We need a wafer elevator for our single-wafer plasma resist stripper, about 200 a year. It hangs under the process chamber, takes a 150 or 200 mm wafer off the transfer arm 20 mm above the hot stage, sets it down, and later hands it back. For stripping both sides it must also hold the wafer 10 mm above the stage. We run 60 wafers an hour round the clock, so a move between arm and stage may take 2 s at most and should repeat within 0.1 mm. Some customers will want a 9 kg pedestal on it instead, and our vacuum test stand runs it upside down.

The chamber is fixed. Its port is a bare tube, 80 mm outside with a 2 mm wall, standing 42 to 50 mm off the floor's outer face. Around it are four M6 holes, 139.7 by 106 mm, centred 9 mm off the port's axis, and two 8 H7 holes, 10 deep with M5 beyond, 139.7 mm apart in line with the port. The stage's top is 70 mm inside that face. The stage is up to 40 mm thick, with three 4.2 mm holes on a 62 mm circle. Stay within 175 x 175 x 440 mm below the floor and under 10 kg. The tool gives 24 V DC, 2.5 A at most, through a 25-pin D connector.

The chamber pumps down to 0.001 mbar and runs oxygen and nitrogen plasma, so no grease or loose dust in there, and no leak above 1e-8 standard cc/s. The floor reaches 100 °C and the room 28 °C. If the power fails the lift must stay where it is, and a technician must be able to move it by hand. When the unit comes off, nothing may stick out past its mounting face. I don't want to replace anything on the vacuum side for two years.

---

**How far it must travel, and against what**

The head must reach 20 mm above the stage, the stage's top is 70 mm inside the chamber, and for removal I want the tips 10 mm behind the mounting face. That makes a stroke of 20 + 70 + 10 = 100 mm. Wafer work uses only the last part, from 77 (3 mm under the stage's top) to 100.

The worst load comes upside down under vacuum, when air pressure and weight pull the same way. I size for a 9 kg payload: 124 N from the atmosphere, 88 N payload, 14 N carriage, 7 N bellows spring and 25 N friction, or about 260 N.

**Keeping the drive out of the vacuum**

A sliding shaft seal would rub and shed inside the chamber, so a bellows closes the shaft. A formed bellows typically moves about a third of its length and would need some 300 mm for this stroke, before any drive is added. An edge-welded one does it in 126 mm free length.

A bellows wide enough to swallow the pin head, at a mean diameter of about 85 mm, would carry π/4 × 85² × 0.101 = 573 N. Instead the head withdraws into a fixed well, and the bellows surrounds only the 22 mm shaft and a thin sleeve. At 50 mm outside and 29 inside, its mean diameter of 39.5 mm gives 124 N.

It has 112 folds of 0.13 mm 17-4PH stainless strip. Between the metal stops it works from 156.6 to 51.6 mm; its 224 diaphragms stack to 29 mm solid. Vacuum is inside and air outside. At 200 units a year that is 44,800 stamped diaphragms, enough to justify a die. Flange and shaft are turned from 304L and welded to the bellows, then the weldment is hardened, so the seams between the diaphragms do not stay soft.

**Sealing on a bare tube**

The tube's length varies by 8 mm, so it cannot also be the mount. Two legs are the only rigid seat, and the coupling floats on the tube. A 79 x 5 FKM O-ring sits in a 45 degree seat and is closed by a gland ring. With metal meeting metal, the largest circle that fits between tube, seat and gland is 3.95 mm, so the cord is squeezed 21%. A spring gasket on the air side carries the RF return to the tube.

Chips must not reach the folds. A shield of hard-anodised 6061 closes the throat to a ring 0.62 mm wide around the shaft, with a collar 5 mm above the well's floor.

**Touching the wafer**

Three alumina pins pass through the stage's holes. They stand 66 mm out of the spider: 40 for the stage, 20 for the lift, 6 to spare. A 2.97 mm shank in a 4.2 mm hole has 0.6 mm all round. The tips' triangle supports a wafer whose centre is up to 15.5 mm off. The pins stand unclamped in their seats, held by clips, because ceramic dislikes clamping. Blind holes on this side are vented.

**One rail, beside the shaft**

A bush on the shaft would rub in the vacuum, so the shaft is guided only from its air end. A size 15 rail with two blocks 48 mm apart does it. Screw and shaft stand 66.5 mm apart, so the blocks share a couple of 260 × 0.0665 = 17.3 N m, or 360 N each. The carriage plate has a lip that bears on both blocks and sets the shaft parallel to the rail. The arm can shift 0.35 mm each way on that plate, to set the pins to the guide holes.

**A drive that stops anywhere and stays there**

An air cylinder does not readily hold a wafer 10 mm above the stage. A 12 x 2 ball screw and a size 23 stepper do: one full step is 2/200 = 0.01 mm. The screw needs 260 × 0.002/(2π × 0.85) = 0.10 N m, and the motor keeps about 0.2 N m at 750 rpm, which is 25 mm/s.

A motor in line with the screw would save the 15.5 mm pulley but add its own 51 mm to an axis that already carries brake, encoder and knob. A 1:1 toothed belt puts it alongside.

The spring brake and the encoder are on the screw. If the belt breaks, the tool's controller sees step count and encoder part and must shut the brake; until then the load can move. Unpowered, 260 N turns the screw with 0.083 N m against the brake's 0.24. A 5 mm lead would raise that to 0.21. With the cover off, the brake's lever and the knob move the lift by hand.

Slotted sensors confirm home, pins down, pins up and the far limit. Urethane bumpers touch 2 mm beyond each end of the stroke, and metal meets 0.5 mm later.

**Keeping the chamber's heat out**

Two solid aluminium legs would pass about 167 × 0.0033/0.038 = 14.5 W/K. The top 6 mm of each is therefore a pair of short G10 blocks; all four pass about 0.08 W/K. With screws, studs, coupling and air gaps I estimate 0.6 W/K in, against 2 W/K shed through the plates and the slotted cover.

**Frame and processes**

The end plate carries everything, and the 10 mm main plate stands on it. A rib carries the rail. The drive bracket sits in a groove in the main plate and is tied down at its far end by a post. All are 6061-T6, milled from plate or bar, or sawn from it, and anodised with fits and threads masked. At 200 a year a casting would need its own tooling, and nearly every face would still be machined. Related seats are cut in one set-up: rail seat with shoulder, flange bore with guide holes.

The cover, the connector bracket and the sensor flag are laser-cut; the first two are folded from 1.5 mm 5052. Rail, screw, bearings, motor, brake, encoder, belt, sensors, connector and seals are bought.

**Order of assembly**

Legs and thermal breaks go on the end plate, then the main plate with rib, rail and blocks. Stop post, tail housing, carriage and screw follow, then rear post, bracket and thrust bearings. The screw is turned by hand through its travel before tail housing and nut are tightened. Board, motor, belt, brake, encoder and knob come next.

The welded, leak-tested cartridge goes in through the end plate and can come out the same way with the drive in place. Pin head, sensors, connector, wiring and cover finish it. On site, two guide studs in the chamber's floor lead the unit on for 25 mm before the pins reach the tube.

**Check against the brief**

- Volume, 200 a year: the chosen processes suit it; not costed.
- Lift 20 mm above the stage, hold at 10: met, at positions 100 and 90.
- Wafers of 150 and 200 mm: met on the 62 mm circle.
- Move within 2 s: met by calculation, 23/25 = 0.92 s, which leaves 1.08 s for the ramps.
- Repeat within 0.1 mm: to be tested; the step is 0.01 mm.
- 9 kg pedestal, either way up: met by calculation for drive and brake; the motor gives about 530 N at speed. Guide and shaft are to be tested, also with the load off centre.
- Chamber interfaces: met, with leg holes 139.7 x 106 mm, centred 9 mm off the port's axis, studs 139.7 mm apart, and the seal 33 mm off the floor on a tube of at least 42. The pins' clearance in the stage relies on setting the arm on a gauge.
- Room: met, 159 x 158.5 x 395.5 mm in 175 x 175 x 440, without the tool's plug. A straight plug needs more than the 16.5 mm left behind the unit; whether it counts is to be asked of the buyer.
- Mass: about 9 kg estimated; to be weighed.
- Supply: 27 W moving, or 1.1 A against 2.5 A, through a 25-pin D connector; met by calculation.
- Leakage: to be tested on every cartridge. The O-ring's joint is expected to miss 1e-8 standard cc/s: by handbook permeabilities, some 5e-8 of air passes through its FKM cold, and over 1e-7 hot. Unless the buyer excludes permeation from the limit, the joint needs a second O-ring, with the space between the two pumped. It is also to be tested on a tube.
- No grease or loose dust in the vacuum: no grease is there, and everything that rubs in the drive is in air. What passes the shield is to be tested.
- Heat: (0.6 × 100 + 2 × 28 + 12)/2.6 = 49 °C mean frame temperature, against 55 °C for the electronics. The margin is small; to be tested.
- Power failure: the static hold has a factor of 2.9. The drop before the brake bites, here or after a belt break, has to be worked out from its closing time and tested.
- Hand movement: met, but only with the cover off; 0.10 N m is 9 N at the 22 mm knob's rim, plus the motor's detent.
- Removal: met with the lift at home, tips 10 mm behind the face.
- Two years: two cycles a wafer make 2.1 million. Whether the bellows lasts that long, only a cycle test will show. The O-ring's life in the plasma is to be tested too.

The weakest point is the long, one-sided shaft. At full load I estimate that it is pushed 0.22 mm aside at the shield. With 0.32 mm of play and scatter, that leaves under 0.1 mm of the 0.62 mm ring. It comes of having no bearing in the vacuum, and it stays open: before release the deflection must be worked out in full, and the shield's 23.2 mm bore widened or the arm stiffened to suit.

design.py (build123d, millimetres) builds the pieces and their assembly, and ends with product, the parts list, where each made piece names the folder of its shop programs. Its other words: bodies: what moves as one, the first standing still; joins: how the copies of a body hold; joints: a tree, each at 0 in the pose drawn; after: joints that move first; holds_by: the pair that keeps a setting, or hand, or load; flexible: thin and springy; stops: copies that meet at the end of a range; couples: gears, screws, belts and cables; springs: their two ends; cables: drawn only; order: each copy with the way it comes from, and how far; show: about six seconds of the product at work; stands: false if it is held, hung or bolted down; mounted: what a wall, door or bench holds; along: threaded on before the wire is fixed; part_of: the larger machine; in_place: wound, tied or threaded where it sits; yearly: how many are made in a year; spec: the ratings, loads, sizes and flows of such a product; drives: what moves each axis; tools: tool points with their payload; unit: two parts of one bought reducer or screw; harnesses: wires and cables with their ends, holds and runs, cut to length. Part 1 of 4:

FILE: design.py
"""Process chamber wafer elevator: a ball screw lifts a bellows-sealed three-pin head through the chamber's port.

It stands legs down with the head withdrawn; in service it hangs legs up under the chamber.
"""
import math

from build123d import *


# Threads and standard parts
PITCH = {2.5: 0.45, 3: 0.5, 4: 0.7, 5: 0.8, 6: 1}
TAP_DRILL = {2.5: 2.05, 3: 2.5, 4: 3.3, 5: 4.2, 6: 5}
CLEAR = {2: 2.4, 2.5: 2.7, 3: 3.4, 4: 4.5, 5: 5.5, 6: 6.6}
COUNTERBORE = {5: (9.2, 5.2)}  # diameter, depth
CAP_HEAD = {2: (3.8, 1.5), 2.5: (4.5, 2), 3: (5.5, 2.5), 4: (7, 3), 5: (8.5, 4), 6: (10, 5)}  # diameter, key
LONG_M5, SHORT_M5, DEEP_M5, SHAFT_M6 = (5, 13), (5, 10), (5, 14), (6, 14)  # blind threads: size, depth
DECK_M4, SHORT_M4, LONG_M4, SHORT_M3, LONG_M3 = (4, 7.5), (4, 8), (4, 9.5), (3, 6.5), (3, 8)
DOWEL_D, DOWEL_L, DOWEL_IN, DOWEL_TRAVEL = 4, 12, 5, 1
DOWEL_PRESS, DOWEL_SLIP = (3.98, 5.5), (4.02, 8)  # reamed diameter, depth
DRILL_POINT = 0.3  # of the diameter
RUNNING_GAP = 0.03  # between the fixed and the moving part of a bought unit
PILOT_PLAY = 0.04  # of a spigot or stud that locates
WASHER, SHAFT_WASHER = (4.3, 9, 0.8), (6.4, 12, 1.6)  # bore, outside, thickness
LOCK_WASHER, EARTH_WASHER, PILLAR_WASHER = (5.1, 8.8, 1.6), (4.3, 8, 0.5), (3.1, 6.2, 0.8)
FINE_BREAK, EDGE_BREAK, LEAD_IN, ROOT_R, CORNER_R, INSIDE_R = 0.2, 0.4, 0.6, 0.5, 3, 6.5

# Legs and end plate
WIDTH = 152.4
DEPTH = 152.4
LEG_T, LEG_H, LEG_SETBACK, LEG_EDGE_R = 12.7, 38.1, 16, 0.8
LEG_L, LEG_SCREW_SPAN, MOUNT_HOLE_SPAN, MOUNT_HOLE_D = 130, 62, 106, 7
PAD_T, PAD_L = 6, 36  # the top of each leg's height is two short thermal breaks
PAD_SPAN = (LEG_SCREW_SPAN + MOUNT_HOLE_SPAN) / 2
LEG_X, LEG_Y = (WIDTH - LEG_T) / 2, LEG_SETBACK + LEG_L / 2
END_T = 12.7
DECK_Z = LEG_H + END_T
FOOT_SCREW_X = 46.5
FOOT_DOWEL_X = 62
LIFT_Y = 90  # the lift's axis
WELL_HOLE, FLANGE_HOLE, GLAND_KEY_HOLE = 89, 5.5, 8  # the bore centres the flange; wide holes let it turn to suit the bellows

# Two guide studs, in line with the lift's axis. The chamber's floor takes each in a hole 8 H7, 10 deep, with M5 beyond
GUIDE_D, GUIDE_LAND, GUIDE_TRAVEL, GUIDE_RELIEF_D, GUIDE_LEG_HOLE = 8, 5, 0.6, 9.2, 8.6
STUD_L, STUD_NOSE, STUD_THREAD, STUD_NECK, STUD_BAR_D, STUD_BAR_Z = 75, (4, 7), (5, 9), (3.8, 1.6), 3, 63
STUD_PARK_X, STUD_PARK_Y = 43, 141

# Main plate
MAIN_H, MAIN_CORNER_R = 342.9, 5
MAIN_T = 10
TOP_Z = DECK_Z + MAIN_H
RIB_X, RIB_SCREW_PITCH = 46, 119
BRACKET_SCREW_X = (-69, 19.5)
BOARD_X, BOARD_Z, BOARD_HOLES = -14.5, 350, (78, 59)

# Rib and size 15 miniature guide
RIB_T, RIB_D, RIB_H, RIB_SHOULDER, RIB_DOWEL_SPAN = 19, 32, 320, 2, 180
RIB_FOOT_Y, RIB_CROSS_Y = 28, 32
RAIL_W, RAIL_H, RAIL_L, RAIL_PITCH, RAIL_HOLES, RAIL_GRIP = 15, 10, 230, 40, 6, 5.5
RAIL_Y, RAIL_Z = MAIN_T + RIB_D - RIB_SHOULDER, 254
BLOCK_W, BLOCK_L, BLOCK_TOP, BLOCK_UNDER, BLOCK_HOLES = 32, 42, 16, 4, (25, 20)
BLOCK_Z, BLOCK_STEEL_L, BLOCK_WIPER_T = (294, 342), 27, 1
BLOCK_INSET, BLOCK_THREAD_L, RAIL_HOLE, RAIL_SINK_D, RACE_Y, RACE_R = 0.3, 4.5, 3.5, 6, 7, 1.2
NIPPLE_Y, NIPPLE_STUD, NIPPLE_SEAT, GREASE_WAY_D = 13, 3, 4, 1.5

# Drive bracket
BRACKET_Z, BRACKET_T, BRACKET_RIGHT, BRACKET_TAB_Y, BRACKET_TAB_R = 275, 12.7, 28, 41, 4.5
BRACKET_MID, BRACKET_TOP = BRACKET_Z + BRACKET_T / 2, BRACKET_Z + BRACKET_T
BRACKET_GROOVE, BRACKET_PLAY, ACCESS_D = 1.5, 0.15, 18
BRACKET_Y = MAIN_T - BRACKET_GROOVE
REAR_POST, REAR_POST_H = (-30, 143), BRACKET_Z - DECK_Z

# Travel and stops
STROKE, LIMIT_PAST, OVERRUN = 100, 1, 2  # the far limit trips after the last station and before the bumper
STAGE_AT = 80  # the lift at which the pins' tips are flush with the chamber's stage
PINS_DOWN, STATION_WINDOW = STAGE_AT - 3, 1  # a station's sensor trips so far before the station
STOP_X, STOP_Y, STOP_D, POST_D = -10, 31, 18, 12
BUMPER_D, BUMPER_H, BUMPER_STUD = 10, 6, 6
BUMPER_SEAT_D, BUMPER_CRUSH = 13, 0.5  # in a crash a bumper gives so far, and the arm then meets metal
BUMPER_SINK = BUMPER_H - BUMPER_CRUSH

# Carriage
ARM_T, ARM_FRONT, ARM_LEFT, ARM_SIDE, ARM_HEEL, ARM_BACK, ARM_NOSE_W = 22, 24, -66, 30, 82, 123, 34
ARM_TOP = BRACKET_Z - BUMPER_CRUSH - OVERRUN
ARM_Z = ARM_TOP - ARM_T
NUT_STEP, NUT_STEP_CORNER, NUT_STEP_SIZE, NUT_BORE = 10, (-25, 58), (49, 42), 20.5
ARM_WEB, ARM_POCKET_D, ARM_POCKET_H, NOZZLE_NOTCH_D = 10, 56, 9.5, 12
CARRIAGE_T, CARRIAGE_H, CARRIAGE_REBATE, REBATE_R, CARRIAGE_SCREW_SPAN = 16.5, 94, 2, 4.5, 14
CARRIAGE_LIP_W, CARRIAGE_LIP_H = 3, 3
ARM_FLOAT, ARM_HOLE = 0.35, 5.8  # the arm shifts so far each way on the carriage plate, to set the pins to the guide holes
CARRIAGE_Y, CARRIAGE_Z = RAIL_Y + BLOCK_TOP, ARM_TOP - CARRIAGE_REBATE
CARRIAGE_RIGHT = RIB_X + BLOCK_W / 2
POST_H = ARM_Z - STROKE - OVERRUN - BUMPER_CRUSH - DECK_Z

# Ball screw 12 x 2 and its bearings
SCREW_X, SCREW_Y, SCREW_D, SCREW_LEAD = -46, 42, 12, 2
NUT_D, NUT_L, NUT_FLANGE_D, NUT_FLANGE_T, NUT_FLATS, NUT_CIRCLE = 20, 28, 37, 5, 24, 29
THRUST_BEARING, TAIL_BEARING = (8, 12.5, 22, 7), (6, 10.2, 19, 6)  # bore, inner ring, outside, width
THRUST_POCKET, THRUST_RELIEF_D = 10, 18
THRUST_Z = BRACKET_TOP - THRUST_POCKET
CAP_SIDE, CAP_T, CAP_HOLES, CAP_BORE, CAP_GAP, CAP_RELIEF = 34, 6.5, 24, 12.5, 0.6, 0.5
SEAT_PLAY = 0.02  # of an outer ring that slides in its seat
SPACER_D, SPACER_BORE, SPACER_H = 11.5, 8.1, 4
SPACER_Z = THRUST_Z + 2 * THRUST_BEARING[3]
LOCKNUT_SIDE, LOCKNUT_D, LOCKNUT_H, LOCKNUT_Z = 14, 17, 6.5, SPACER_Z + SPACER_H
CAP_RECESS = SPACER_Z - BRACKET_TOP - CAP_GAP
TAIL_L, TAIL_W, TAIL_H, TAIL_SCREW_SPAN, TAIL_ANGLE = 44, 26, 14, 33, -45
TAIL_Z = DECK_Z + 7
TAIL_CLIP = (4, 9, 0.7, 3.35)  # groove, outside, thickness, mouth
CLIP_PLAY, TAIL_END_L = 0.05, 3
TAIL_SHOULDER, THRUST_SHOULDER = (9.5, 4), (10.5, 6)  # diameter, length
STUB_D, SHAFT_FLAT, STUB_FLAT_L, KEY_W, KEY_L, KEY_SEAT, KEY_WAY = 6, 0.5, 7, 2, 8, 1.2, 1

# Belt stage: 3 mm curvilinear teeth, 1 to 1
BELT_PITCH, BELT_TEETH, BELT_W, BELT_BACK, BELT_CORD, PULLEY_TEETH = 3, 64, 6, 1.2, 0.38, 24
BELT_CENTRES, PITCH_R = (BELT_TEETH - PULLEY_TEETH) * BELT_PITCH / 2, PULLEY_TEETH * BELT_PITCH / (2 * math.pi)
GROOVE_R, GROOVE_DEPTH, TOOTH_TIP_R, TOOTH_PLAY = 0.9, 1.25, 0.25, 0.1
PULLEY_Z, PULLEY_FACE, PULLEY_HUB_D, PULLEY_HUB_H, PULLEY_FLANGE_D, PULLEY_FLANGE_T = 303.5, 7.5, 16, 6, 26, 1
PULLEY_W = PULLEY_FACE + 2 * PULLEY_FLANGE_T
PULLEY_SET_Z, HUB_SET_L = PULLEY_W + PULLEY_HUB_H / 2, 5

# Motor (NEMA 23 face), and brake and encoder on the screw
MOTOR_Y = SCREW_Y + BELT_CENTRES
MOTOR_SIDE, MOTOR_L, MOTOR_FLANGE_T, MOTOR_HOLES, MOTOR_PILOT_D = 56.4, 51, 5, 47.14, 38.1
MOTOR_SHAFT_D, MOTOR_SHAFT_L, MOTOR_FLAT_L, MOTOR_PILOT_H, MOTOR_MOUNT_BORE = 6.35, 20.6, 15, 1.6, 38.2
MOTOR_CORNER_R, MOTOR_FLUTE, MOTOR_LEADS_Z = 4, (19, 19, 4.5), 43
MOTOR_MOUNT_SIDE, MOTOR_MOUNT_H, MOTOR_TUNNEL = 58, 31, (39, 27)
TENSION_TRAVEL, TENSION_RECESS = 4, (9.5, 5.3)
BRAKE_D, BRAKE_H, BRAKE_SIDE, BRAKE_FLANGE_T, BRAKE_HOLES = 35, 29, 37, 3, 30
BRAKE_HUB_D, BRAKE_HUB_H, BRAKE_DISC_D, BRAKE_DISC_T, BRAKE_AIR_GAP, BRAKE_LEADS_Z = 13, 10, 27, 3, 0.3, 20
BRAKE_MOUNT, BRAKE_TUNNEL, BRAKE_FEET, BRAKE_MOUNT_BORE = (59, 38, 42), (40, 35.5), (49.5, 22), 14
BRAKE_Z = BRACKET_TOP + BRAKE_MOUNT[2]
BRAKE_HUB_Z = BRAKE_Z + 1
LEVER_Z, LEVER_H, LEVER_T, LEVER_REACH, LEVER_TAB_W, LEVER_PIN_D, LEVER_PIN_IN, LEVER_SWING = 20, 5, 1, 28, 10, 2.5, 2.5, 10
LEVER_R = BRAKE_D / 2 / math.cos(math.radians(LEVER_SWING)) + LEVER_H / 2 * math.tan(math.radians(LEVER_SWING))
ENCODER_D, ENCODER_H, ENCODER_REACH, ENCODER_SOCKET_W, ENCODER_HOLES, ENCODER_THREAD = 30, 9, 19, 14, 23, (2.5, 5)
ENCODER_HUB_D, ENCODER_HUB_H, ENCODER_DISC, ENCODER_GAP, ENCODER_Z = 12, 14, (17, 1), 0.5, BRAKE_Z + BRAKE_H
ENCODER_SET_Z, SMALL_SET_L = (ENCODER_H + ENCODER_HUB_H) / 2, 3
KNOB_D, KNOB_H, KNOB_GRIP_H, KNOB_FLUTES, KNOB_FLUTE_R, KNOB_Z = 22, 14, 7, 18, 0.8, ENCODER_Z + ENCODER_HUB_H + 1
KNOB_SET_Z = (KNOB_H - KNOB_GRIP_H) / 2

# Three pins for a 150 or 200 wafer. They stand 66 out of the spider: 40 for the stage (holes of 4.2), 20 for the wafer's lift, 6 to spare
PIN_CIRCLE, PIN_HOLE, PIN_D, PIN_TIP_D, PIN_L, PIN_TIP_L, PIN_SEAT, PIN_TIP_Z = 62, 3, 2.97, 2, 75, 13, 9, 10
PIN_TAPER, PIN_TIP_R, PIN_GROOVE_Z, PIN_GROOVE_W = 3, 0.6, 3, 0.8
PIN_CLIP = (2.3, 6, 0.6, 1.95)  # groove, outside, thickness, mouth
SPIDER_T, SPIDER_HUB_D, SPIDER_ARM_W, SPIDER_REACH, SPIDER_SLIT_L = 11, 30, 8, 35, 7.5
SPIDER_ROOT_R, SPIDER_TIP_R, SPIDER_SEAT_D, SPIDER_SEAT_H, VENT_D = 3.5, 1.5, 22, 2, 1.5
SPIDER_Z = PIN_TIP_Z + PIN_L - PIN_SEAT

# Chamber flange and gland ring: a quick coupling 80. The chamber's bare tube, 80 x 2 with a 15 degree lead-in, stands 42 to 50 off its floor
FLANGE_D, FLANGE_T, FLANGE_CIRCLE, FLANGE_PILOT_H, FLANGE_PILOT_LEAD = 110, 7, 102, 4, 2
FLANGE_ANGLE, GLAND_ANGLE, BOND_ANGLE = 15, 60, 90
WELL_BORE, WELL_D, WELL_END_T, WELL_THROAT, WELL_ROOT_R, WELL_HEADROOM = 82, 87, 3, 26, 1, 8.5
FLANGE_RING = (79, 5)  # O-ring bore and cord; between tube, seat and shut gland it is squeezed 21% and fills 85%
RING_SEAT_D, RING_RISE = 93.5, 2  # the mouth of the 45 degree seat; the cord's middle above the gland
GLAND_T, GLAND_BORE, GLAND_Z = 6, 81, LEG_H - FLANGE_T
RF_GASKET, GASKET_STRIP, GASKET_ARC = (79, 2.5), 0.1, 358  # bore and coil; the tube squeezes it 20%
GASKET_GROOVE_D, GASKET_GROOVE_W, GASKET_LAND = 84, 3.2, 1.4  # the squeezed coil has room to spread
WELL_FLOOR = SPIDER_Z + SPIDER_T + WELL_HEADROOM
WELL_H = WELL_FLOOR + WELL_END_T - LEG_H

# Bellows shield
SHIELD_D, SHIELD_T, SHIELD_CIRCLE, SHIELD_BORE, SHIELD_SPIGOT_H = 44, 2, 37, 23.2, 4
COLLAR_H, COLLAR_LAND, SLEEVE_D, SLEEVE_BORE, SLEEVE_L = 5, 0.5, 25.6, 23.6, 54

# Bellows and lift shaft
BELLOWS_OD, BELLOWS_ID, BELLOWS_FREE, BELLOWS_FOLDS, BELLOWS_PLY, WELD_RELIEF, WELD_LIP = 50, 29, 126, 112, 0.13, 2, 0.4
HEAD_D, HEAD_T, HEAD_KEY_Y, HEAD_KEY_IN, HEAD_SLOT_H = BELLOWS_OD - 0.08, 7.5, 17, 3.5, 4
HEAD_TOP, BELLOWS_Z = ARM_TOP - ARM_WEB, LEG_H + WELL_H + WELD_RELIEF + WELD_LIP
BELLOWS_L = HEAD_TOP - HEAD_T - BELLOWS_Z
SHAFT_D, SHAFT_ROOT_R, SHAFT_Z = SPIDER_SEAT_D - PILOT_PLAY, 2, SPIDER_Z + SPIDER_T - SPIDER_SEAT_H
SHAFT_L = HEAD_TOP - SHAFT_Z
HEAD_DOWEL_Y, HEAD_DOWEL_D, HEAD_DOWEL_L, HEAD_DOWEL_IN = 7.5, 3, 8, 5.5
HEAD_DOWEL_PRESS, HEAD_DOWEL_SLIP = (2.98, 6), (3.02, 3)  # diameter, depth

# Limit and station sensors, board, connector, lamps and cover switch
FLAG_T, FLAG_H, FLAG_L, FLAG_SCREW_Y, FLAG_SCREW_SPAN = 1, 16, 39, 74, 8
FLAG_TAIL, FLAG_CORNER_R, FLAG_TRAVEL, FLAG_Z = 6, 1, 1.5, ARM_Z + FLAG_H / 2
SENSOR_BODY, SENSOR_SLOT, SENSOR_TAB_T, SENSOR_HOLES, SENSOR_FOOT = (13.4, 22, 6.4), (5, 9), 3, 19, 6.5
SENSOR_TAB_W, SENSOR_HOLE_D, SENSOR_LEADS = 7, 3.2, (10, -5, SENSOR_BODY[2] / 2)
FLAG_FINGER_H, FLAG_TOE_W = 8, 12
SENSOR_Y, SENSOR_PITCH, FAR_SETBACK = 25.5, 28, 9  # the far limit stands back from the others, where only the flag's toe cuts it
HOME_Z = FLAG_Z + FLAG_H / 2
DOWN_Z, UP_Z = HOME_Z - PINS_DOWN - STATION_WINDOW, HOME_Z - FLAG_FINGER_H - STROKE + STATION_WINDOW
FAR_Z = UP_Z - SENSOR_PITCH
FLAG_TOE = FLAG_Z - FAR_Z - STROKE - LIMIT_PAST
BOARD_T, BOARD_MARGIN, BOARD_CORNER_R, STANDOFF_H, STANDOFF_STUD = 1.6, 5, 2, 6, 5
GAP_PAD, GAP_PAD_X, GAP_PAD_Z = (30, 6.5, 30), -30, 357  # behind the stepper driver; the board presses it 0.5
SOCKET_X, SOCKET_H, SOCKET_POSTS, SOCKET_HOLE, SOCKET_CUTOUT = 6, 38, 47, 3.1, (41.7, 10.2)  # 25-pin D connector
SOCKET_FLANGE, SOCKET_FLANGE_T, SOCKET_NUT_D, SOCKET_NUT_L = (12.5, 53, 1), 1, 4.8, 4
SOCKET_BODY, SOCKET_BODY_L, SOCKET_SHELL, SOCKET_MOUTH, SOCKET_SHELL_L = (41.7, 10.7), 10, (40.7, 9.2), (39.7, 8.3), 6
CONTACT_D, CONTACT_L, CONTACT_PITCH, CONTACT_ROWS = 1, 5, 2.77, 2.84
ANGLE_W, ANGLE_H, ANGLE_CHEEK, ANGLE_FOOT, ANGLE_GAP = 41, 86, 22, 28, 0.4
ANGLE_SCREW_Y, ANGLE_SCREW_SPAN = -11, 22
LAMP_H, LAMP_SPAN, LAMP_HOLE, LAMP_D, LAMP_L = 77, 16, 6.2, 6, 8
SWITCH_H, SWITCH_BODY, SWITCH_HOLES, SWITCH_BASE, SWITCH_REACH = 40, (6.4, 10.2, 19.8), 9.5, 2.9, 13.5
SWITCH_TAG_L, SWITCH_TAG_PITCH, SWITCH_ROLLER_D, SWITCH_TRAVEL, KEY_HOLE = 3.5, 8, 4.8, 2, 6
EARTH_X, EARTH_Y, EARTH_LUG_T = 21, 90, 0.8
BOND_X, BOND_Y, BOND_TIE_Z = 6, 132, (115, 175, 235)
TIE_L, TIE_W, TIE_T, TIE_REACH, TIE_SLOT, TIE_BRIDGE_H, TIE_BRIDGE_T = 15, 8, 3, 8, 4, 4, 1.5
RIB_TIE_Y, RIB_TIE_Z = 26, (230, 305, 352)
BRACKET_TIE_X, BRACKET_TIE_Y = (-3, 23), 70

# Cover
SHEET_T, SHEET_R, CORNER_GAP, COVER_GAP, COVER_Z = 1.5, 1.5, 0.5, 0.2, 39.5
COVER_WINDOW, LAMP_WINDOW, COVER_HOLE = (17, 58, 2), 13, 3.8
AIR_SLOT, AIR_SLOT_PITCH, AIR_SLOTS, AIR_X, AIR_Z = (30, 3), 7, 7, -42, (90, 350)  # two rows in the back
SIDE_SLOTS, SIDE_SLOT_Y = 14, 85  # the same two rows in each side
HANGER_X, HANGER_HOLE, HANGER_NECK, HANGER_HEAD, HANGER_STUD = (-68, 19), 7.8, (4, 3), (7, 3), 5  # it hangs on two shoulder screws
COVER_SIDE_Y, COVER_BACK_X = (39, 123), (-55, 55)  # screws into the end plate
COVER_LEFT_Y, COVER_UPPER_X = (64, 140), (-55, 6)  # screws into the drive bracket
PILLAR_Y, PILLAR_Z, PILLAR_L, PILLAR_STUD = 32, 330, 20, 6  # a pillar on the rib holds the right side
COVER_TRAY = (WIDTH / 2 + COVER_GAP, TOP_Z + COVER_GAP - COVER_Z, DEPTH, DEPTH)  # inside: half width, height, sides, top
ANGLE_TRAY = tuple(size - SHEET_T for size in (ANGLE_W / 2, ANGLE_H, ANGLE_CHEEK, ANGLE_FOOT))

UP, DOWN, RIGHT, LEFT, BACK, FRONT = (0, 0, 1), (0, 0, -1), (1, 0, 0), (-1, 0, 0), (0, 1, 0), (0, -1, 0)
ON_BASE = (Align.CENTER, Align.CENTER, Align.MIN)
UNDER_BASE = (Align.CENTER, Align.CENTER, Align.MAX)
FROM_FRONT = (Align.CENTER, Align.MIN, Align.MIN)


def ring_of(circle, count, z=0, start=0, about=(0, 0)):
    """Points on a bolt circle."""
    turns = [math.radians(start + 360 * k / count) for k in range(count)]
    return [Vector(about[0] + circle / 2 * math.cos(t), about[1] + circle / 2 * math.sin(t), z) for t in turns]


def square_of(side, z=0, about=(0, 0)):
    """The corners of a bolt square."""
    return ring_of(side * math.sqrt(2), 4, z, 45, about)


def shifted(spots, way, by=1):
    return [Vector(spot) + Vector(way) * by for spot in spots]


def local(spots, origin):
    """Points of the product, as seen from a piece's origin."""
    return shifted(spots, origin, -1)


def facing(spots, way, rise=0):
    """A place at each point, raised along way, with its z axis that way."""
    return [Plane(spot, z_dir=way).location for spot in shifted(spots, way, rise)]


def drill(spots, way, d, depth):
    with Locations(*facing(spots, way)):
        Cylinder(d / 2, depth, align=ON_BASE, mode=Mode.SUBTRACT)


def pointed_hole(spots, way, d, depth):
    """Blind holes that end in the drill's point."""
    drill(spots, way, d, depth)
    with Locations(*facing(spots, way, depth)):
        Cone(d / 2, 0, DRILL_POINT * d, align=ON_BASE, mode=Mode.SUBTRACT)


def tap(spots, way, d, depth):
    """Blind threads, drilled three pitches deeper."""
    drill(spots, way, d, depth)
    drill(spots, way, TAP_DRILL[d], depth + 3 * PITCH[d])


def counterbore(spots, way, d, depth):
    drill(spots, way, CLEAR[d], depth)
    drill(spots, way, *COUNTERBORE[d])


def bore(spot, way, d, depth, through=False):
    """A seat with a lead-in at its mouth, and at its far end if it goes through."""
    drill([spot], way, d, depth)
    with Locations(*facing([spot], way), *facing([spot] * through, -Vector(way), -depth)):
        Cone(d / 2 + LEAD_IN, d / 2, LEAD_IN, align=ON_BASE, mode=Mode.SUBTRACT)


def dowel_slot(spot, way, along, width=DOWEL_SLIP[0], travel=DOWEL_TRAVEL):
    """A dowel's seat that leaves it free one way."""
    with BuildSketch(Plane(spot, x_dir=along, z_dir=way)) as slot:
        SlotCenterToCenter(travel, width)
    return slot.sketch


def break_edges(piece, axis):
    """Chamfers the outlines of the first and the last face along the axis."""
    faces = piece.faces().filter_by(axis).sort_by(axis)
    chamfer(faces[0].outer_wire().edges() + faces[-1].outer_wire().edges(), EDGE_BREAK)


def rims(piece, *circles):
    """A turned piece's edges, each named by (diameter, z)."""
    rounds = piece.edges().filter_by(GeomType.CIRCLE)
    return [min(rounds, key=lambda e: abs(e.radius - d / 2) + (e.arc_center - Vector(0, 0, z)).length) for d, z in circles]


def half_section(points):
    """A turned piece's outline, as (radius, z)."""
    with BuildSketch(Plane.XZ) as outline:
        with BuildLine():
            Polyline(*points, close=True)
        make_face()
    return outline.sketch


# The pieces' origins in the product
LIFT, SCREW, MOTOR = (0, LIFT_Y), (SCREW_X, SCREW_Y), (SCREW_X, MOTOR_Y)
LEG_AT, PAD_AT = Vector(LEG_X, LEG_Y, 0), Vector(LEG_X, LEG_Y + PAD_SPAN / 2, LEG_H - PAD_T)
END_AT, MAIN_AT = Vector(0, 0, LEG_H), Vector(0, 0, DECK_Z)
RIB_AT, RAIL_AT = Vector(RIB_X, MAIN_T, DECK_Z), Vector(RIB_X, RAIL_Y, RAIL_Z)
BRACKET_AT, ARM_AT = Vector(0, 0, BRACKET_Z), Vector(0, 0, ARM_Z)
CARRIAGE_AT = Vector(RIB_X, CARRIAGE_Y, CARRIAGE_Z)
NUT_AT, TAIL_AT = Vector(*SCREW, ARM_TOP - NUT_STEP), Vector(*SCREW, DECK_Z)
CAP_AT, MOTOR_AT = Vector(*SCREW, BRACKET_TOP), Vector(*MOTOR, BRACKET_TOP + MOTOR_MOUNT_H)
FLAG_AT = Vector(CARRIAGE_RIGHT, FLAG_SCREW_Y, FLAG_Z)
ANGLE_AT, COVER_AT = Vector(SOCKET_X, DEPTH - ANGLE_GAP, BRACKET_TOP), Vector(0, DEPTH, COVER_Z)
SOCKET_AT = ANGLE_AT + Vector(0, -SHEET_T, SOCKET_H)
SWITCH_AT = Vector(SOCKET_X + ANGLE_W / 2, DEPTH - SWITCH_REACH, BRACKET_TOP + SWITCH_H)
RIB_RIGHT, RIB_TOP = RIB_X + RIB_T / 2, DECK_Z + RIB_H
LIMIT_SENSORS = [Vector(RIB_RIGHT, SENSOR_Y, HOME_Z), Vector(RIB_RIGHT, SENSOR_Y + FAR_SETBACK, FAR_Z)]
STATION_SENSORS = [Vector(RIB_RIGHT, SENSOR_Y, z) for z in (DOWN_Z, UP_Z)]

# Hole patterns about a piece's own axis
FLANGE_PATTERN, GLAND_PATTERN = ring_of(FLANGE_CIRCLE, 4, 0, FLANGE_ANGLE), ring_of(FLANGE_CIRCLE, 4, 0, GLAND_ANGLE)
BOND_PATTERN, SHIELD_PATTERN = ring_of(FLANGE_CIRCLE, 1, 0, BOND_ANGLE), ring_of(SHIELD_CIRCLE, 3, 0, -90)
TAIL_PATTERN, PIN_PATTERN, ENCODER_PATTERN = ring_of(TAIL_SCREW_SPAN, 2), ring_of(PIN_CIRCLE, 3, 0, 90), ring_of(ENCODER_HOLES, 2, 0, 90)
PIN_WAYS = [spot.normalized() for spot in PIN_PATTERN]
HEAD_DOWEL, SHAFT_VENT = Vector(0, HEAD_DOWEL_Y, 0), Vector(0, SHAFT_D / 2, HEAD_DOWEL_PRESS[1])

# Fastenings: each point lies in the face where the two pieces meet
LEG_SCREWS = [(a * LEG_X, LEG_Y + b * LEG_SCREW_SPAN / 2, LEG_H) for a in (-1, 1) for b in (-1, 1)]
MOUNT_HOLES = [(a * LEG_X, LEG_Y + b * MOUNT_HOLE_SPAN / 2, LEG_H) for a in (-1, 1) for b in (-1, 1)]
GUIDE_HOLES = [(a * LEG_X, LIFT_Y, DECK_Z) for a in (-1, 1)]
STUD_PARKS = [(a * STUD_PARK_X, STUD_PARK_Y, DECK_Z) for a in (-1, 1)]
FOOT_SCREWS = [(a * FOOT_SCREW_X, MAIN_T / 2, DECK_Z) for a in (-1, 1)]
FOOT_DOWELS = [(a * FOOT_DOWEL_X, MAIN_T / 2, DECK_Z) for a in (-1, 1)]
RIB_SCREWS = [(RIB_X, MAIN_T, DECK_Z + MAIN_H / 2 + k * RIB_SCREW_PITCH) for k in (-1, 0, 1)]
RIB_DOWELS = [(RIB_X, MAIN_T, DECK_Z + MAIN_H / 2 + a * RIB_DOWEL_SPAN / 2) for a in (-1, 1)]
RIB_FOOT_SCREW = [(RIB_X, RIB_FOOT_Y, DECK_Z)]
RIB_CROSS_SCREW = [(RIB_X - RIB_T / 2, RIB_CROSS_Y, BRACKET_MID)]
BRACKET_SCREWS = [(x, BRACKET_Y, BRACKET_MID) for x in BRACKET_SCREW_X]
FACE_SCREWS = [(x, 0, z) for x, _, z in RIB_SCREWS + BRACKET_SCREWS]
STANDOFFS = [(BOARD_X + a * BOARD_HOLES[0] / 2, MAIN_T, BOARD_Z + b * BOARD_HOLES[1] / 2) for a in (-1, 1) for b in (-1, 1)]
BOARD_SCREWS = shifted(STANDOFFS, BACK, STANDOFF_H)
RAIL_SCREWS = [(RIB_X, RAIL_Y, RAIL_Z + (k - (RAIL_HOLES - 1) / 2) * RAIL_PITCH) for k in range(RAIL_HOLES)]
BLOCK_THREADS = [(a * BLOCK_HOLES[0] / 2, BLOCK_TOP, b * BLOCK_HOLES[1] / 2) for a in (-1, 1) for b in (-1, 1)]
BLOCK_SCREWS = [spot for z in BLOCK_Z for spot in shifted(BLOCK_THREADS, (RIB_X, RAIL_Y, z))]
BLOCK_NIPPLE, NUT_NIPPLE = Vector(0, NIPPLE_Y, BLOCK_L / 2), Vector(-NUT_FLANGE_D / 2, 0, NUT_FLANGE_T / 2)
CARRIAGE_SCREWS = [(RIB_X + a * CARRIAGE_SCREW_SPAN / 2, CARRIAGE_Y + CARRIAGE_T / 2, CARRIAGE_Z) for a in (-1, 1)]
HEAD_KEY, NOZZLE_NOTCH = [(0, LIFT_Y + HEAD_KEY_Y, HEAD_TOP)], [(RIB_X, RAIL_Y + NIPPLE_Y, ARM_TOP)]
NUT_SCREWS = [spot for start in (-30, 30) for spot in ring_of(NUT_CIRCLE, 2, NUT_AT.Z, start, SCREW)]
TAIL_SCREWS = ring_of(TAIL_SCREW_SPAN, 2, DECK_Z, TAIL_ANGLE, SCREW)
POST_SCREWS, REAR_POST_SCREW = [(STOP_X, STOP_Y, DECK_Z), (*REAR_POST, DECK_Z)], [(*REAR_POST, BRACKET_Z)]
BUMPERS = [(STOP_X, STOP_Y, DECK_Z + POST_H - BUMPER_SINK), (STOP_X, STOP_Y, BRACKET_Z + BUMPER_SINK)]
CAP_SCREWS = square_of(CAP_HOLES, BRACKET_TOP, SCREW)
TENSION_SCREWS = square_of(MOTOR_HOLES, BRACKET_TOP, MOTOR)
BRAKE_MOUNT_SCREWS = [(SCREW_X + a * BRAKE_FEET[0] / 2, SCREW_Y - a * BRAKE_FEET[1] / 2, BRACKET_TOP) for a in (-1, 1)]
BRAKE_DOWELS = [(SCREW_X + a * BRAKE_FEET[0] / 2, SCREW_Y + a * BRAKE_FEET[1] / 2, BRACKET_TOP) for a in (-1, 1)]
FLANGE_SCREWS, BOND_SCREW = shifted(FLANGE_PATTERN, (*LIFT, DECK_Z)), shifted(BOND_PATTERN, (*LIFT, DECK_Z))
GLAND_SCREWS, SHIELD_SCREWS = shifted(GLAND_PATTERN, (*LIFT, LEG_H)), shifted(SHIELD_PATTERN, (*LIFT, WELL_FLOOR))
FLAG_SCREWS = [FLAG_AT + Vector(0, 0, a * FLAG_SCREW_SPAN / 2) for a in (-1, 1)]
SENSOR_SCREWS = [spot + Vector(0, 0, a * SENSOR_HOLES / 2) for spot in LIMIT_SENSORS + STATION_SENSORS for a in (-1, 1)]
ANGLE_SCREWS = [ANGLE_AT + Vector(a * ANGLE_SCREW_SPAN / 2, ANGLE_SCREW_Y, 0) for a in (-1, 1)]
JACK_POSTS = [SOCKET_AT + Vector(0, 0, a * SOCKET_POSTS / 2) for a in (-1, 1)]
LAMPS = [ANGLE_AT + Vector(a * LAMP_SPAN / 2, 0, LAMP_H) for a in (1, -1)]
SWITCH_SCREWS = [SWITCH_AT + Vector(0, 0, a * SWITCH_HOLES / 2) for a in (-1, 1)]
EARTH_SCREWS = [(EARTH_X, EARTH_Y, BRACKET_TOP), (BOND_X, BOND_Y, BRACKET_TOP)]  # the second goes in from below
RIB_TIES = [(RIB_RIGHT, RIB_TIE_Y, z) for z in RIB_TIE_Z]
BRACKET_TIES = [(x, BRACKET_TIE_Y, BRACKET_TOP) for x in BRACKET_TIE_X]
PILLAR = [(RIB_RIGHT, PILLAR_Y, PILLAR_Z)]
COVER_LOWER_SCREWS = {LEFT: [(-WIDTH / 2, y, LEG_H + END_T / 2) for y in COVER_SIDE_Y],
                      RIGHT: [(WIDTH / 2, y, LEG_H + END_T / 2) for y in COVER_SIDE_Y],
                      BACK: [(x, DEPTH, LEG_H + END_T / 2) for x in COVER_BACK_X]}
COVER_UPPER_SCREWS = {LEFT: [(-WIDTH / 2, y, BRACKET_MID) for y in COVER_LEFT_Y],
                      BACK: [(x, DEPTH, BRACKET_MID) for x in COVER_UPPER_X]}
COVER_SCREWS = {way: spots + COVER_UPPER_SCREWS.get(way, []) for way, spots in COVER_LOWER_SCREWS.items()}
COVER_SCREWS[RIGHT].append((WIDTH / 2, PILLAR_Y, PILLAR_Z))
HANGERS = [(x, DEPTH, BRACKET_MID) for x in HANGER_X]

# The second dowel of a pair stands in a slot; both of the rib's do, so that it seats on the end plate. Place in the piece, way in, long way
END_SLOT = (local(FOOT_DOWELS, END_AT)[1], DOWN, RIGHT)
GUIDE_SLOT = (local(GUIDE_HOLES, END_AT)[1], DOWN, RIGHT, GUIDE_D, GUIDE_TRAVEL)
BRAKE_SLOT = (local(BRAKE_DOWELS, CAP_AT)[1], UP, BRAKE_FEET)
RIB_SLOTS = [(spot, BACK, UP) for spot in local(RIB_DOWELS, RIB_AT)]
HEAD_SLOT = ((0, HEAD_KEY_Y, SHAFT_L), DOWN, BACK)
SPIDER_SLOT = ((0, HEAD_DOWEL_Y, SPIDER_T - SPIDER_SEAT_H), DOWN, BACK, HEAD_DOWEL_SLIP[0])


# Frame and cover

def make_leg():
    """The legs are the unit's only seat on the chamber; shims under them level the pins."""
    with BuildPart() as leg:
        Box(LEG_T, LEG_L, LEG_H - PAD_T, align=ON_BASE)
        fillet(leg.edges().filter_by(Axis.Z), LEG_EDGE_R)
        break_edges(leg, Axis.Z)
        tap(local(shifted(LEG_SCREWS[2:], DOWN, PAD_T), LEG_AT), DOWN, *DEEP_M5)
        drill(local(MOUNT_HOLES[2:], LEG_AT), DOWN, MOUNT_HOLE_D, LEG_H)  # M6 bolts into the chamber's floor
        bore((0, LIFT_Y - LEG_Y, 0), UP, GUIDE_LEG_HOLE, LEG_H)  # takes a guide stud 25 before the pins reach the chamber's tube
    return leg.part


def make_thermal_break():
    with BuildPart() as pad:
        Box(LEG_T, PAD_L, PAD_T, align=ON_BASE)
        fillet(pad.edges().filter_by(Axis.Z), LEG_EDGE_R)
        drill(local(LEG_SCREWS[3:], PAD_AT), DOWN, CLEAR[5], PAD_T)
        drill(local(MOUNT_HOLES[3:], PAD_AT), DOWN, MOUNT_HOLE_D, PAD_T)
    return pad.part


def make_end_plate():
    """A hole and a slot locate it on the guide studs, by lands too short to jam; the bore between them centres the chamber flange."""
    with BuildPart() as plate:
        Box(WIDTH, DEPTH, END_T, align=FROM_FRONT)
        fillet(plate.edges().filter_by(Axis.Z).group_by(Axis.Y)[-1], CORNER_R)
        break_edges(plate, Axis.Z)
        bore((*LIFT, 0), UP, WELL_HOLE, END_T, through=True)  # H7
        drill(local(FLANGE_SCREWS + BOND_SCREW, END_AT), DOWN, FLANGE_HOLE, END_T)
        drill(local(GLAND_SCREWS, END_AT), UP, GLAND_KEY_HOLE, END_T)
        drill(local(GUIDE_HOLES, END_AT), DOWN, GUIDE_RELIEF_D, END_T - GUIDE_LAND)
        drill(local(GUIDE_HOLES[:1], END_AT), DOWN, GUIDE_D, END_T)  # H7
        extrude(dowel_slot(*GUIDE_SLOT), amount=END_T, mode=Mode.SUBTRACT)
        drill(local(STUD_PARKS, END_AT), DOWN, STUD_THREAD[0], END_T)  # M5 through
        drill(local(LEG_SCREWS, END_AT), UP, CLEAR[5], END_T)
        drill(local(MOUNT_HOLES, END_AT), UP, MOUNT_HOLE_D, END_T)
        drill(local(FOOT_SCREWS, END_AT), DOWN, CLEAR[5], END_T)
        counterbore(local(shifted(RIB_FOOT_SCREW + POST_SCREWS, DOWN, END_T), END_AT), UP, 5, END_T)
        drill(local(FOOT_DOWELS[:1], END_AT), DOWN, *DOWEL_SLIP)
        extrude(dowel_slot(*END_SLOT), amount=DOWEL_SLIP[1], mode=Mode.SUBTRACT)
        tap(local(TAIL_SCREWS, END_AT), DOWN, *DECK_M4)
        for way, spots in COVER_LOWER_SCREWS.items():
            tap(local(spots, END_AT), -Vector(way), *LONG_M3)
    return plate.part


def make_guide_stud():
    """It travels screwed into the deck. Moved to the chamber's floor it stands 65 high, leads the unit on and off, and stays as its dowel."""
    radius, (tip, nose), (size, long), (neck, wide) = (GUIDE_D - PILOT_PLAY) / 2, STUD_NOSE, STUD_THREAD, STUD_NECK
    with BuildPart() as stud:
        revolve(half_section([(0, -long), (size / 2, -long), (size / 2, -wide), (neck / 2, -wide), (neck / 2, 0), (radius, 0),
                              (radius, STUD_L - nose), (tip / 2, STUD_L), (0, STUD_L)]), Axis.Z)
        chamfer(rims(stud, (size, -long)), LEAD_IN)
        drill([(0, radius, STUD_BAR_Z)], FRONT, STUD_BAR_D, GUIDE_D)  # for a tommy bar
    return stud.part


def make_main_plate():
    with BuildPart() as plate:
        Box(WIDTH, MAIN_T, MAIN_H, align=FROM_FRONT)
        fillet(plate.edges().filter_by(Axis.Y).group_by(Axis.Z)[-1], MAIN_CORNER_R)
        break_edges(plate, Axis.Y)
        with Locations((0, BRACKET_Y, BRACKET_Z - DECK_Z)):  # the groove locates the drive bracket
            Box(WIDTH, BRACKET_GROOVE, BRACKET_T + BRACKET_PLAY, align=FROM_FRONT, mode=Mode.SUBTRACT)
        counterbore(local(FACE_SCREWS, MAIN_AT), BACK, 5, MAIN_T)
        drill(local(STANDOFFS, MAIN_AT), FRONT, 2.5, MAIN_T)  # M2.5 through
        drill(local(RIB_DOWELS, MAIN_AT), FRONT, *DOWEL_PRESS)
        tap(local(FOOT_SCREWS, MAIN_AT), UP, *LONG_M5)
        pointed_hole(local(FOOT_DOWELS, MAIN_AT), UP, *DOWEL_PRESS)
    return plate.part


def make_rib():
    with BuildPart() as rib:
        Box(RIB_T, RIB_D, RIB_H, align=FROM_FRONT)
        break_edges(rib, Axis.Y)
        with Locations((-RAIL_W / 2, RIB_D - RIB_SHOULDER, 0)):  # the rail's seat and shoulder
            Box(RIB_T, RIB_SHOULDER, RIB_H, align=Align.MIN, mode=Mode.SUBTRACT)
        tap(local(RIB_SCREWS, RIB_AT), BACK, *LONG_M5)
        for slot in RIB_SLOTS:
            extrude(dowel_slot(*slot), amount=DOWEL_SLIP[1], mode=Mode.SUBTRACT)
        tap(local(RIB_FOOT_SCREW, RIB_AT), UP, *SHORT_M5)
        tap(local(RAIL_SCREWS, RIB_AT), FRONT, *LONG_M3)
        counterbore(local(shifted(RIB_CROSS_SCREW, RIGHT, RIB_T), RIB_AT), LEFT, 5, RIB_T)
        tap(local(SENSOR_SCREWS + RIB_TIES + PILLAR, RIB_AT), LEFT, *SHORT_M3)
    return rib.part


def tension_slots(width):
    with BuildSketch() as slots:
        with Locations(*square_of(MOTOR_HOLES, 0, MOTOR)):
            SlotCenterToCenter(TENSION_TRAVEL, width, rotation=90)
    return slots.sketch


def make_drive_bracket():
    tab = RIB_X - RIB_T / 2
    with BuildPart() as bracket:
        with BuildSketch() as plan:
            Polygon((-WIDTH / 2, BRACKET_Y), (tab, BRACKET_Y), (tab, BRACKET_TAB_Y), (BRACKET_RIGHT, BRACKET_TAB_Y),
                    (BRACKET_RIGHT, DEPTH), (-WIDTH / 2, DEPTH), align=None)
            fillet([v for v in plan.vertices() if v.Y > MAIN_T and v.X < tab], BRACKET_TAB_R)
        extrude(amount=BRACKET_T)
        break_edges(bracket, Axis.Z)
        bore((*SCREW, BRACKET_T), DOWN, THRUST_BEARING[2], THRUST_POCKET)  # H7
        drill([(*SCREW, 0)], UP, THRUST_RELIEF_D, BRACKET_T)
        drill([(*LIFT, 0)], UP, ACCESS_D, BRACKET_T)  # for the shaft screw and its key
        drill([(STOP_X, STOP_Y, 0)], UP, BUMPER_SEAT_D, BUMPER_SINK)
        for width, depth in ((CLEAR[4], BRACKET_T), TENSION_RECESS):  # the motor mount slides to tension the belt
            extrude(tension_slots(width), amount=depth, mode=Mode.SUBTRACT)
        drill(local(REAR_POST_SCREW, BRACKET_AT), UP, CLEAR[5], BRACKET_T)
        tap(local(BRACKET_SCREWS, BRACKET_AT), BACK, *DEEP_M5)
        tap(local(RIB_CROSS_SCREW, BRACKET_AT), LEFT, *LONG_M5)
        tap(local(CAP_SCREWS + BRACKET_TIES, BRACKET_AT), DOWN, *SHORT_M3)
        drill(local(BRAKE_MOUNT_SCREWS + ANGLE_SCREWS + EARTH_SCREWS, BRACKET_AT), DOWN, 4, BRACKET_T)  # M4 through
        drill(local(BUMPERS[1:], BRACKET_AT), UP, 4, BRACKET_T)  # M4 through
        drill(local(BRAKE_DOWELS, BRACKET_AT), DOWN, *DOWEL_PRESS)
        tap(local(HANGERS, BRACKET_AT), FRONT, *SHORT_M3)
        for way, spots in COVER_UPPER_SCREWS.items():
            tap(local(spots, BRACKET_AT), -Vector(way), *LONG_M3)
    return bracket.part


def tray(half, high, side, top):
    """Sheet with two sides and a top folded forward from the back; the origin is the back's lower inside edge."""
    bend = SHEET_R + SHEET_T
    with BuildPart() as folded:
        with BuildSketch() as channel:
            with Locations((0, -side)):
                Rectangle(2 * (half + SHEET_T), side + SHEET_T, align=FROM_FRONT[:2])
                Rectangle(2 * half, side, align=FROM_FRONT[:2], mode=Mode.SUBTRACT)
            fillet(channel.vertices().group_by(Axis.Y)[-2], SHEET_R)
            fillet(channel.vertices().group_by(Axis.Y)[-1], bend)
        extrude(amount=high - SHEET_R)
        with Locations(*[(a * (half + SHEET_T / 2), -side, high - SHEET_R) for a in (-1, 1)]):  # the sides close the corners
            Box(SHEET_T, side - bend, bend, align=FROM_FRONT)
        with BuildSketch(Plane.YZ):  # the top's fold
            with Locations((-SHEET_R, high - SHEET_R)):
                Circle(bend)
                Circle(SHEET_R, mode=Mode.SUBTRACT)
                Rectangle(bend, bend, align=Align.MIN, mode=Mode.INTERSECT)
            with Locations((-bend, high)):
                Rectangle(SHEET_T, SHEET_T, align=Align.MIN)
        extrude(amount=half - SHEET_R, both=True)
        with Locations((0, -top, high)):
            Box(2 * (half - CORNER_GAP), top - bend, SHEET_T, align=FROM_FRONT)
    return folded.part


def air_slots(middle, count):
    """Two rows, as (across, height). Legs up, air enters beside the board and leaves at the chamber's end."""
    with BuildSketch() as slots:
        with Locations(*[(middle, z - COVER_Z) for z in AIR_Z]), GridLocations(AIR_SLOT_PITCH, 0, count, 1):
            SlotOverall(*AIR_SLOT, rotation=90)
    return slots.sketch


def cover_openings():
    """In the back, as (x, height): windows for connector and lamps, air slots, and holes that pass the hangers' heads."""
    slots = air_slots(AIR_X, AIR_SLOTS)
    with BuildSketch() as openings:
        with Locations((SOCKET_X, SOCKET_AT.Z - COVER_Z)):
            RectangleRounded(*COVER_WINDOW)
        with Locations((SOCKET_X, LAMPS[0].Z - COVER_Z)):
            SlotCenterToCenter(LAMP_SPAN, LAMP_WINDOW)
        add(slots)
        with Locations(*[(x, z) for x, _, z in local(HANGERS, COVER_AT)]):
            Circle(HANGER_HOLE / 2)
    return openings.sketch


def make_cover():
    """With its screws out it sinks into the hangers' necks, and has to be lifted off them."""
    folded, openings, side_slots = tray(*COVER_TRAY), cover_openings(), air_slots(SIDE_SLOT_Y - DEPTH, SIDE_SLOTS)
    with BuildPart() as cover:
        add(folded)
        extrude(Plane.XZ * openings, amount=SHEET_T, dir=BACK, mode=Mode.SUBTRACT)
        extrude(Plane.YZ * side_slots, amount=WIDTH, both=True, mode=Mode.SUBTRACT)
        for way, spots in COVER_SCREWS.items():
            drill(local(spots, COVER_AT), way, COVER_HOLE, COVER_GAP + SHEET_T)
    return cover.part


def make_rear_post():
    """Ties the drive bracket's far end to the end plate, so that the screw's thrust can't tilt it."""
    with BuildPart() as post:
        Cylinder(POST_D / 2, REAR_POST_H, align=ON_BASE)
        chamfer(post.edges().filter_by(GeomType.CIRCLE), EDGE_BREAK)
        tap([(0, 0, 0)], UP, *SHORT_M5)
        tap([(0, 0, REAR_POST_H)], DOWN, *DEEP_M5)
    return post.part


# Carriage and stops

def make_carriage_plate():
    """Its lip bears on the sides of both blocks, and so sets the lift shaft parallel to the rail."""
    with BuildPart() as plate:
        with Locations((CARRIAGE_LIP_W / 2, -CARRIAGE_LIP_H, 0)):
            Box(BLOCK_W + CARRIAGE_LIP_W, CARRIAGE_T + CARRIAGE_LIP_H, CARRIAGE_H, align=FROM_FRONT)
        break_edges(plate, Axis.Y)
        Box(BLOCK_W, CARRIAGE_LIP_H, CARRIAGE_H, align=(Align.CENTER, Align.MAX, Align.MIN), mode=Mode.SUBTRACT)
        drill(local(BLOCK_SCREWS, CARRIAGE_AT), BACK, CLEAR[3], CARRIAGE_T)
        tap(local(CARRIAGE_SCREWS, CARRIAGE_AT), UP, *LONG_M5)
    return plate.part

def arm_plan():
    nose, hollow = ARM_NOSE_W / 2, Vector(ARM_SIDE, CARRIAGE_Y)
    with BuildSketch() as plan:
        Polygon((CARRIAGE_RIGHT, CARRIAGE_Y), (CARRIAGE_RIGHT, ARM_HEEL), (nose, ARM_BACK), (-nose, ARM_BACK),
                (ARM_LEFT, SCREW_Y + NUT_FLATS / 2), (ARM_LEFT, ARM_FRONT), (ARM_SIDE, ARM_FRONT), hollow, align=None)
        fillet([v for v in plan.vertices() if Vector(v) != hollow], CORNER_R)
        fillet([v for v in plan.vertices() if Vector(v) == hollow], INSIDE_R)
    return plan.sketch


def nut_seat():
    with BuildSketch(Plane.XY.offset(ARM_T)) as seat:
        with Locations(NUT_STEP_CORNER):
            RectangleRounded(*NUT_STEP_SIZE, INSIDE_R, align=Align.MAX)
    return seat.sketch


def arm_rebate():
    """Its floor squares the carriage plate, and its wall leaves room to set the arm."""
    with BuildSketch(Plane.XY.offset(ARM_T)) as rebate:
        with Locations((RIB_X, CARRIAGE_Y + CARRIAGE_T + ARM_FLOAT)):
            RectangleRounded(BLOCK_W + 2 * REBATE_R + 1, CARRIAGE_T + REBATE_R + 1, REBATE_R, align=(Align.CENTER, Align.MAX))
    return rebate.sketch


def make_carriage_arm():
    with BuildPart() as arm:
        extrude(arm_plan(), amount=ARM_T)
        break_edges(arm, Axis.Z)
        extrude(nut_seat(), amount=-NUT_STEP, mode=Mode.SUBTRACT)
        extrude(arm_rebate(), amount=-CARRIAGE_REBATE, mode=Mode.SUBTRACT)
        drill([(*SCREW, 0)], UP, NUT_BORE, ARM_T)  # the nut finds its own line before it is tightened
        drill(local(NUT_SCREWS, ARM_AT), DOWN, 4, ARM_T)  # M4 through
        drill(local(CARRIAGE_SCREWS, ARM_AT), DOWN, ARM_HOLE, ARM_T)
        drill(local(shifted(CARRIAGE_SCREWS, DOWN, ARM_T - CARRIAGE_REBATE), ARM_AT), UP, *COUNTERBORE[5])
        tap(local(FLAG_SCREWS, ARM_AT), LEFT, *LONG_M3)
        drill(local(NOZZLE_NOTCH, ARM_AT), DOWN, NOZZLE_NOTCH_D, ARM_T)  # the grease gun reaches the lower block
        bore((*LIFT, 0), UP, ARM_POCKET_D, ARM_POCKET_H)  # clears the bellows
        bore((*LIFT, ARM_POCKET_H), UP, BELLOWS_OD, ARM_T - ARM_WEB - ARM_POCKET_H)  # centres and squares the shaft's head
        drill([(*LIFT, 0)], UP, CLEAR[6], ARM_T)
        drill(local(HEAD_KEY, ARM_AT), UP, DOWEL_PRESS[0], ARM_WEB)
    return arm.part


def make_flag():
    """Its finger cuts the home sensor at 0, the pins-down sensor from 70 to 78 and the pins-up sensor from 99; its toe cuts the far limit at 101."""
    top, toe = FLAG_H / 2, FAR_SETBACK - FLAG_L
    with BuildPart() as flag:
        with BuildSketch(Plane.YZ) as outline:
            Polygon((FLAG_TAIL, -top), (FLAG_TAIL, top), (-FLAG_L, top), (-FLAG_L, top - FLAG_FINGER_H), (toe, top - FLAG_FINGER_H),
                    (toe, -FLAG_TOE), (toe + FLAG_TOE_W, -FLAG_TOE), (toe + FLAG_TOE_W, -top), align=None)
            fillet(outline.vertices(), FLAG_CORNER_R)
            with GridLocations(0, FLAG_SCREW_SPAN, 1, 2):  # slots set the switching points
                SlotCenterToCenter(FLAG_TRAVEL, CLEAR[3], rotation=90, mode=Mode.SUBTRACT)
        extrude(amount=FLAG_T)
    return flag.part


def make_stop_post():
    with BuildPart() as post:
        Cylinder(STOP_D / 2, POST_H, align=ON_BASE)
        chamfer(post.edges().filter_by(GeomType.CIRCLE), EDGE_BREAK)
        tap([(0, 0, 0)], UP, *SHORT_M5)
        drill([(0, 0, POST_H)], DOWN, BUMPER_SEAT_D, BUMPER_SINK)
        tap([(0, 0, POST_H - BUMPER_SINK)], DOWN, *SHORT_M4)
    return post.part


# Screw supports and mounts

def make_tail_housing():
    with BuildPart() as housing:
        with BuildSketch():
            SlotOverall(TAIL_L, TAIL_W)
        extrude(amount=TAIL_H)
        break_edges(housing, Axis.Z)
        bore((0, 0, 0), UP, TAIL_BEARING[2] + SEAT_PLAY, TAIL_H, through=True)  # the bearing floats along it
        drill(TAIL_PATTERN, UP, CLEAR[4], TAIL_H)
    return housing.part


def make_bearing_cap():
    """It stands just off the bracket, so that its screws clamp the outer rings."""
    with BuildPart() as cap:
        with BuildSketch():
            RectangleRounded(CAP_SIDE, CAP_SIDE, CORNER_R)
            Circle(CAP_BORE / 2, mode=Mode.SUBTRACT)
        extrude(amount=CAP_T)
        break_edges(cap, Axis.Z)
        bore((0, 0, 0), UP, THRUST_BEARING[2] + SEAT_PLAY, CAP_RECESS)  # centres on the upper outer ring
        drill([(0, 0, 0)], UP, THRUST_RELIEF_D, CAP_RECESS + CAP_RELIEF)
        drill(square_of(CAP_HOLES), UP, CLEAR[3], CAP_T)
    return cap.part


def make_bearing_spacer():
    with BuildPart() as spacer:
        Cylinder(SPACER_D / 2, SPACER_H, align=ON_BASE)
        drill([(0, 0, 0)], UP, SPACER_BORE, SPACER_H)
        chamfer(spacer.edges().filter_by(GeomType.CIRCLE), FINE_BREAK)
    return spacer.part


def make_motor_mount():
    with BuildPart() as mount:
        with BuildSketch():
            RectangleRounded(MOTOR_MOUNT_SIDE, MOTOR_MOUNT_SIDE, CORNER_R)
        extrude(amount=MOTOR_MOUNT_H)
        break_edges(mount, Axis.Z)
        Box(MOTOR_TUNNEL[0], MOTOR_MOUNT_SIDE, MOTOR_TUNNEL[1], align=ON_BASE, mode=Mode.SUBTRACT)
        bore((0, 0, MOTOR_MOUNT_H), DOWN, MOTOR_MOUNT_BORE, MOTOR_MOUNT_H)  # NEMA 23 pilot
        tap(square_of(MOTOR_HOLES, MOTOR_MOUNT_H), DOWN, *LONG_M4)
        tap(square_of(MOTOR_HOLES), UP, *LONG_M4)
    return mount.part
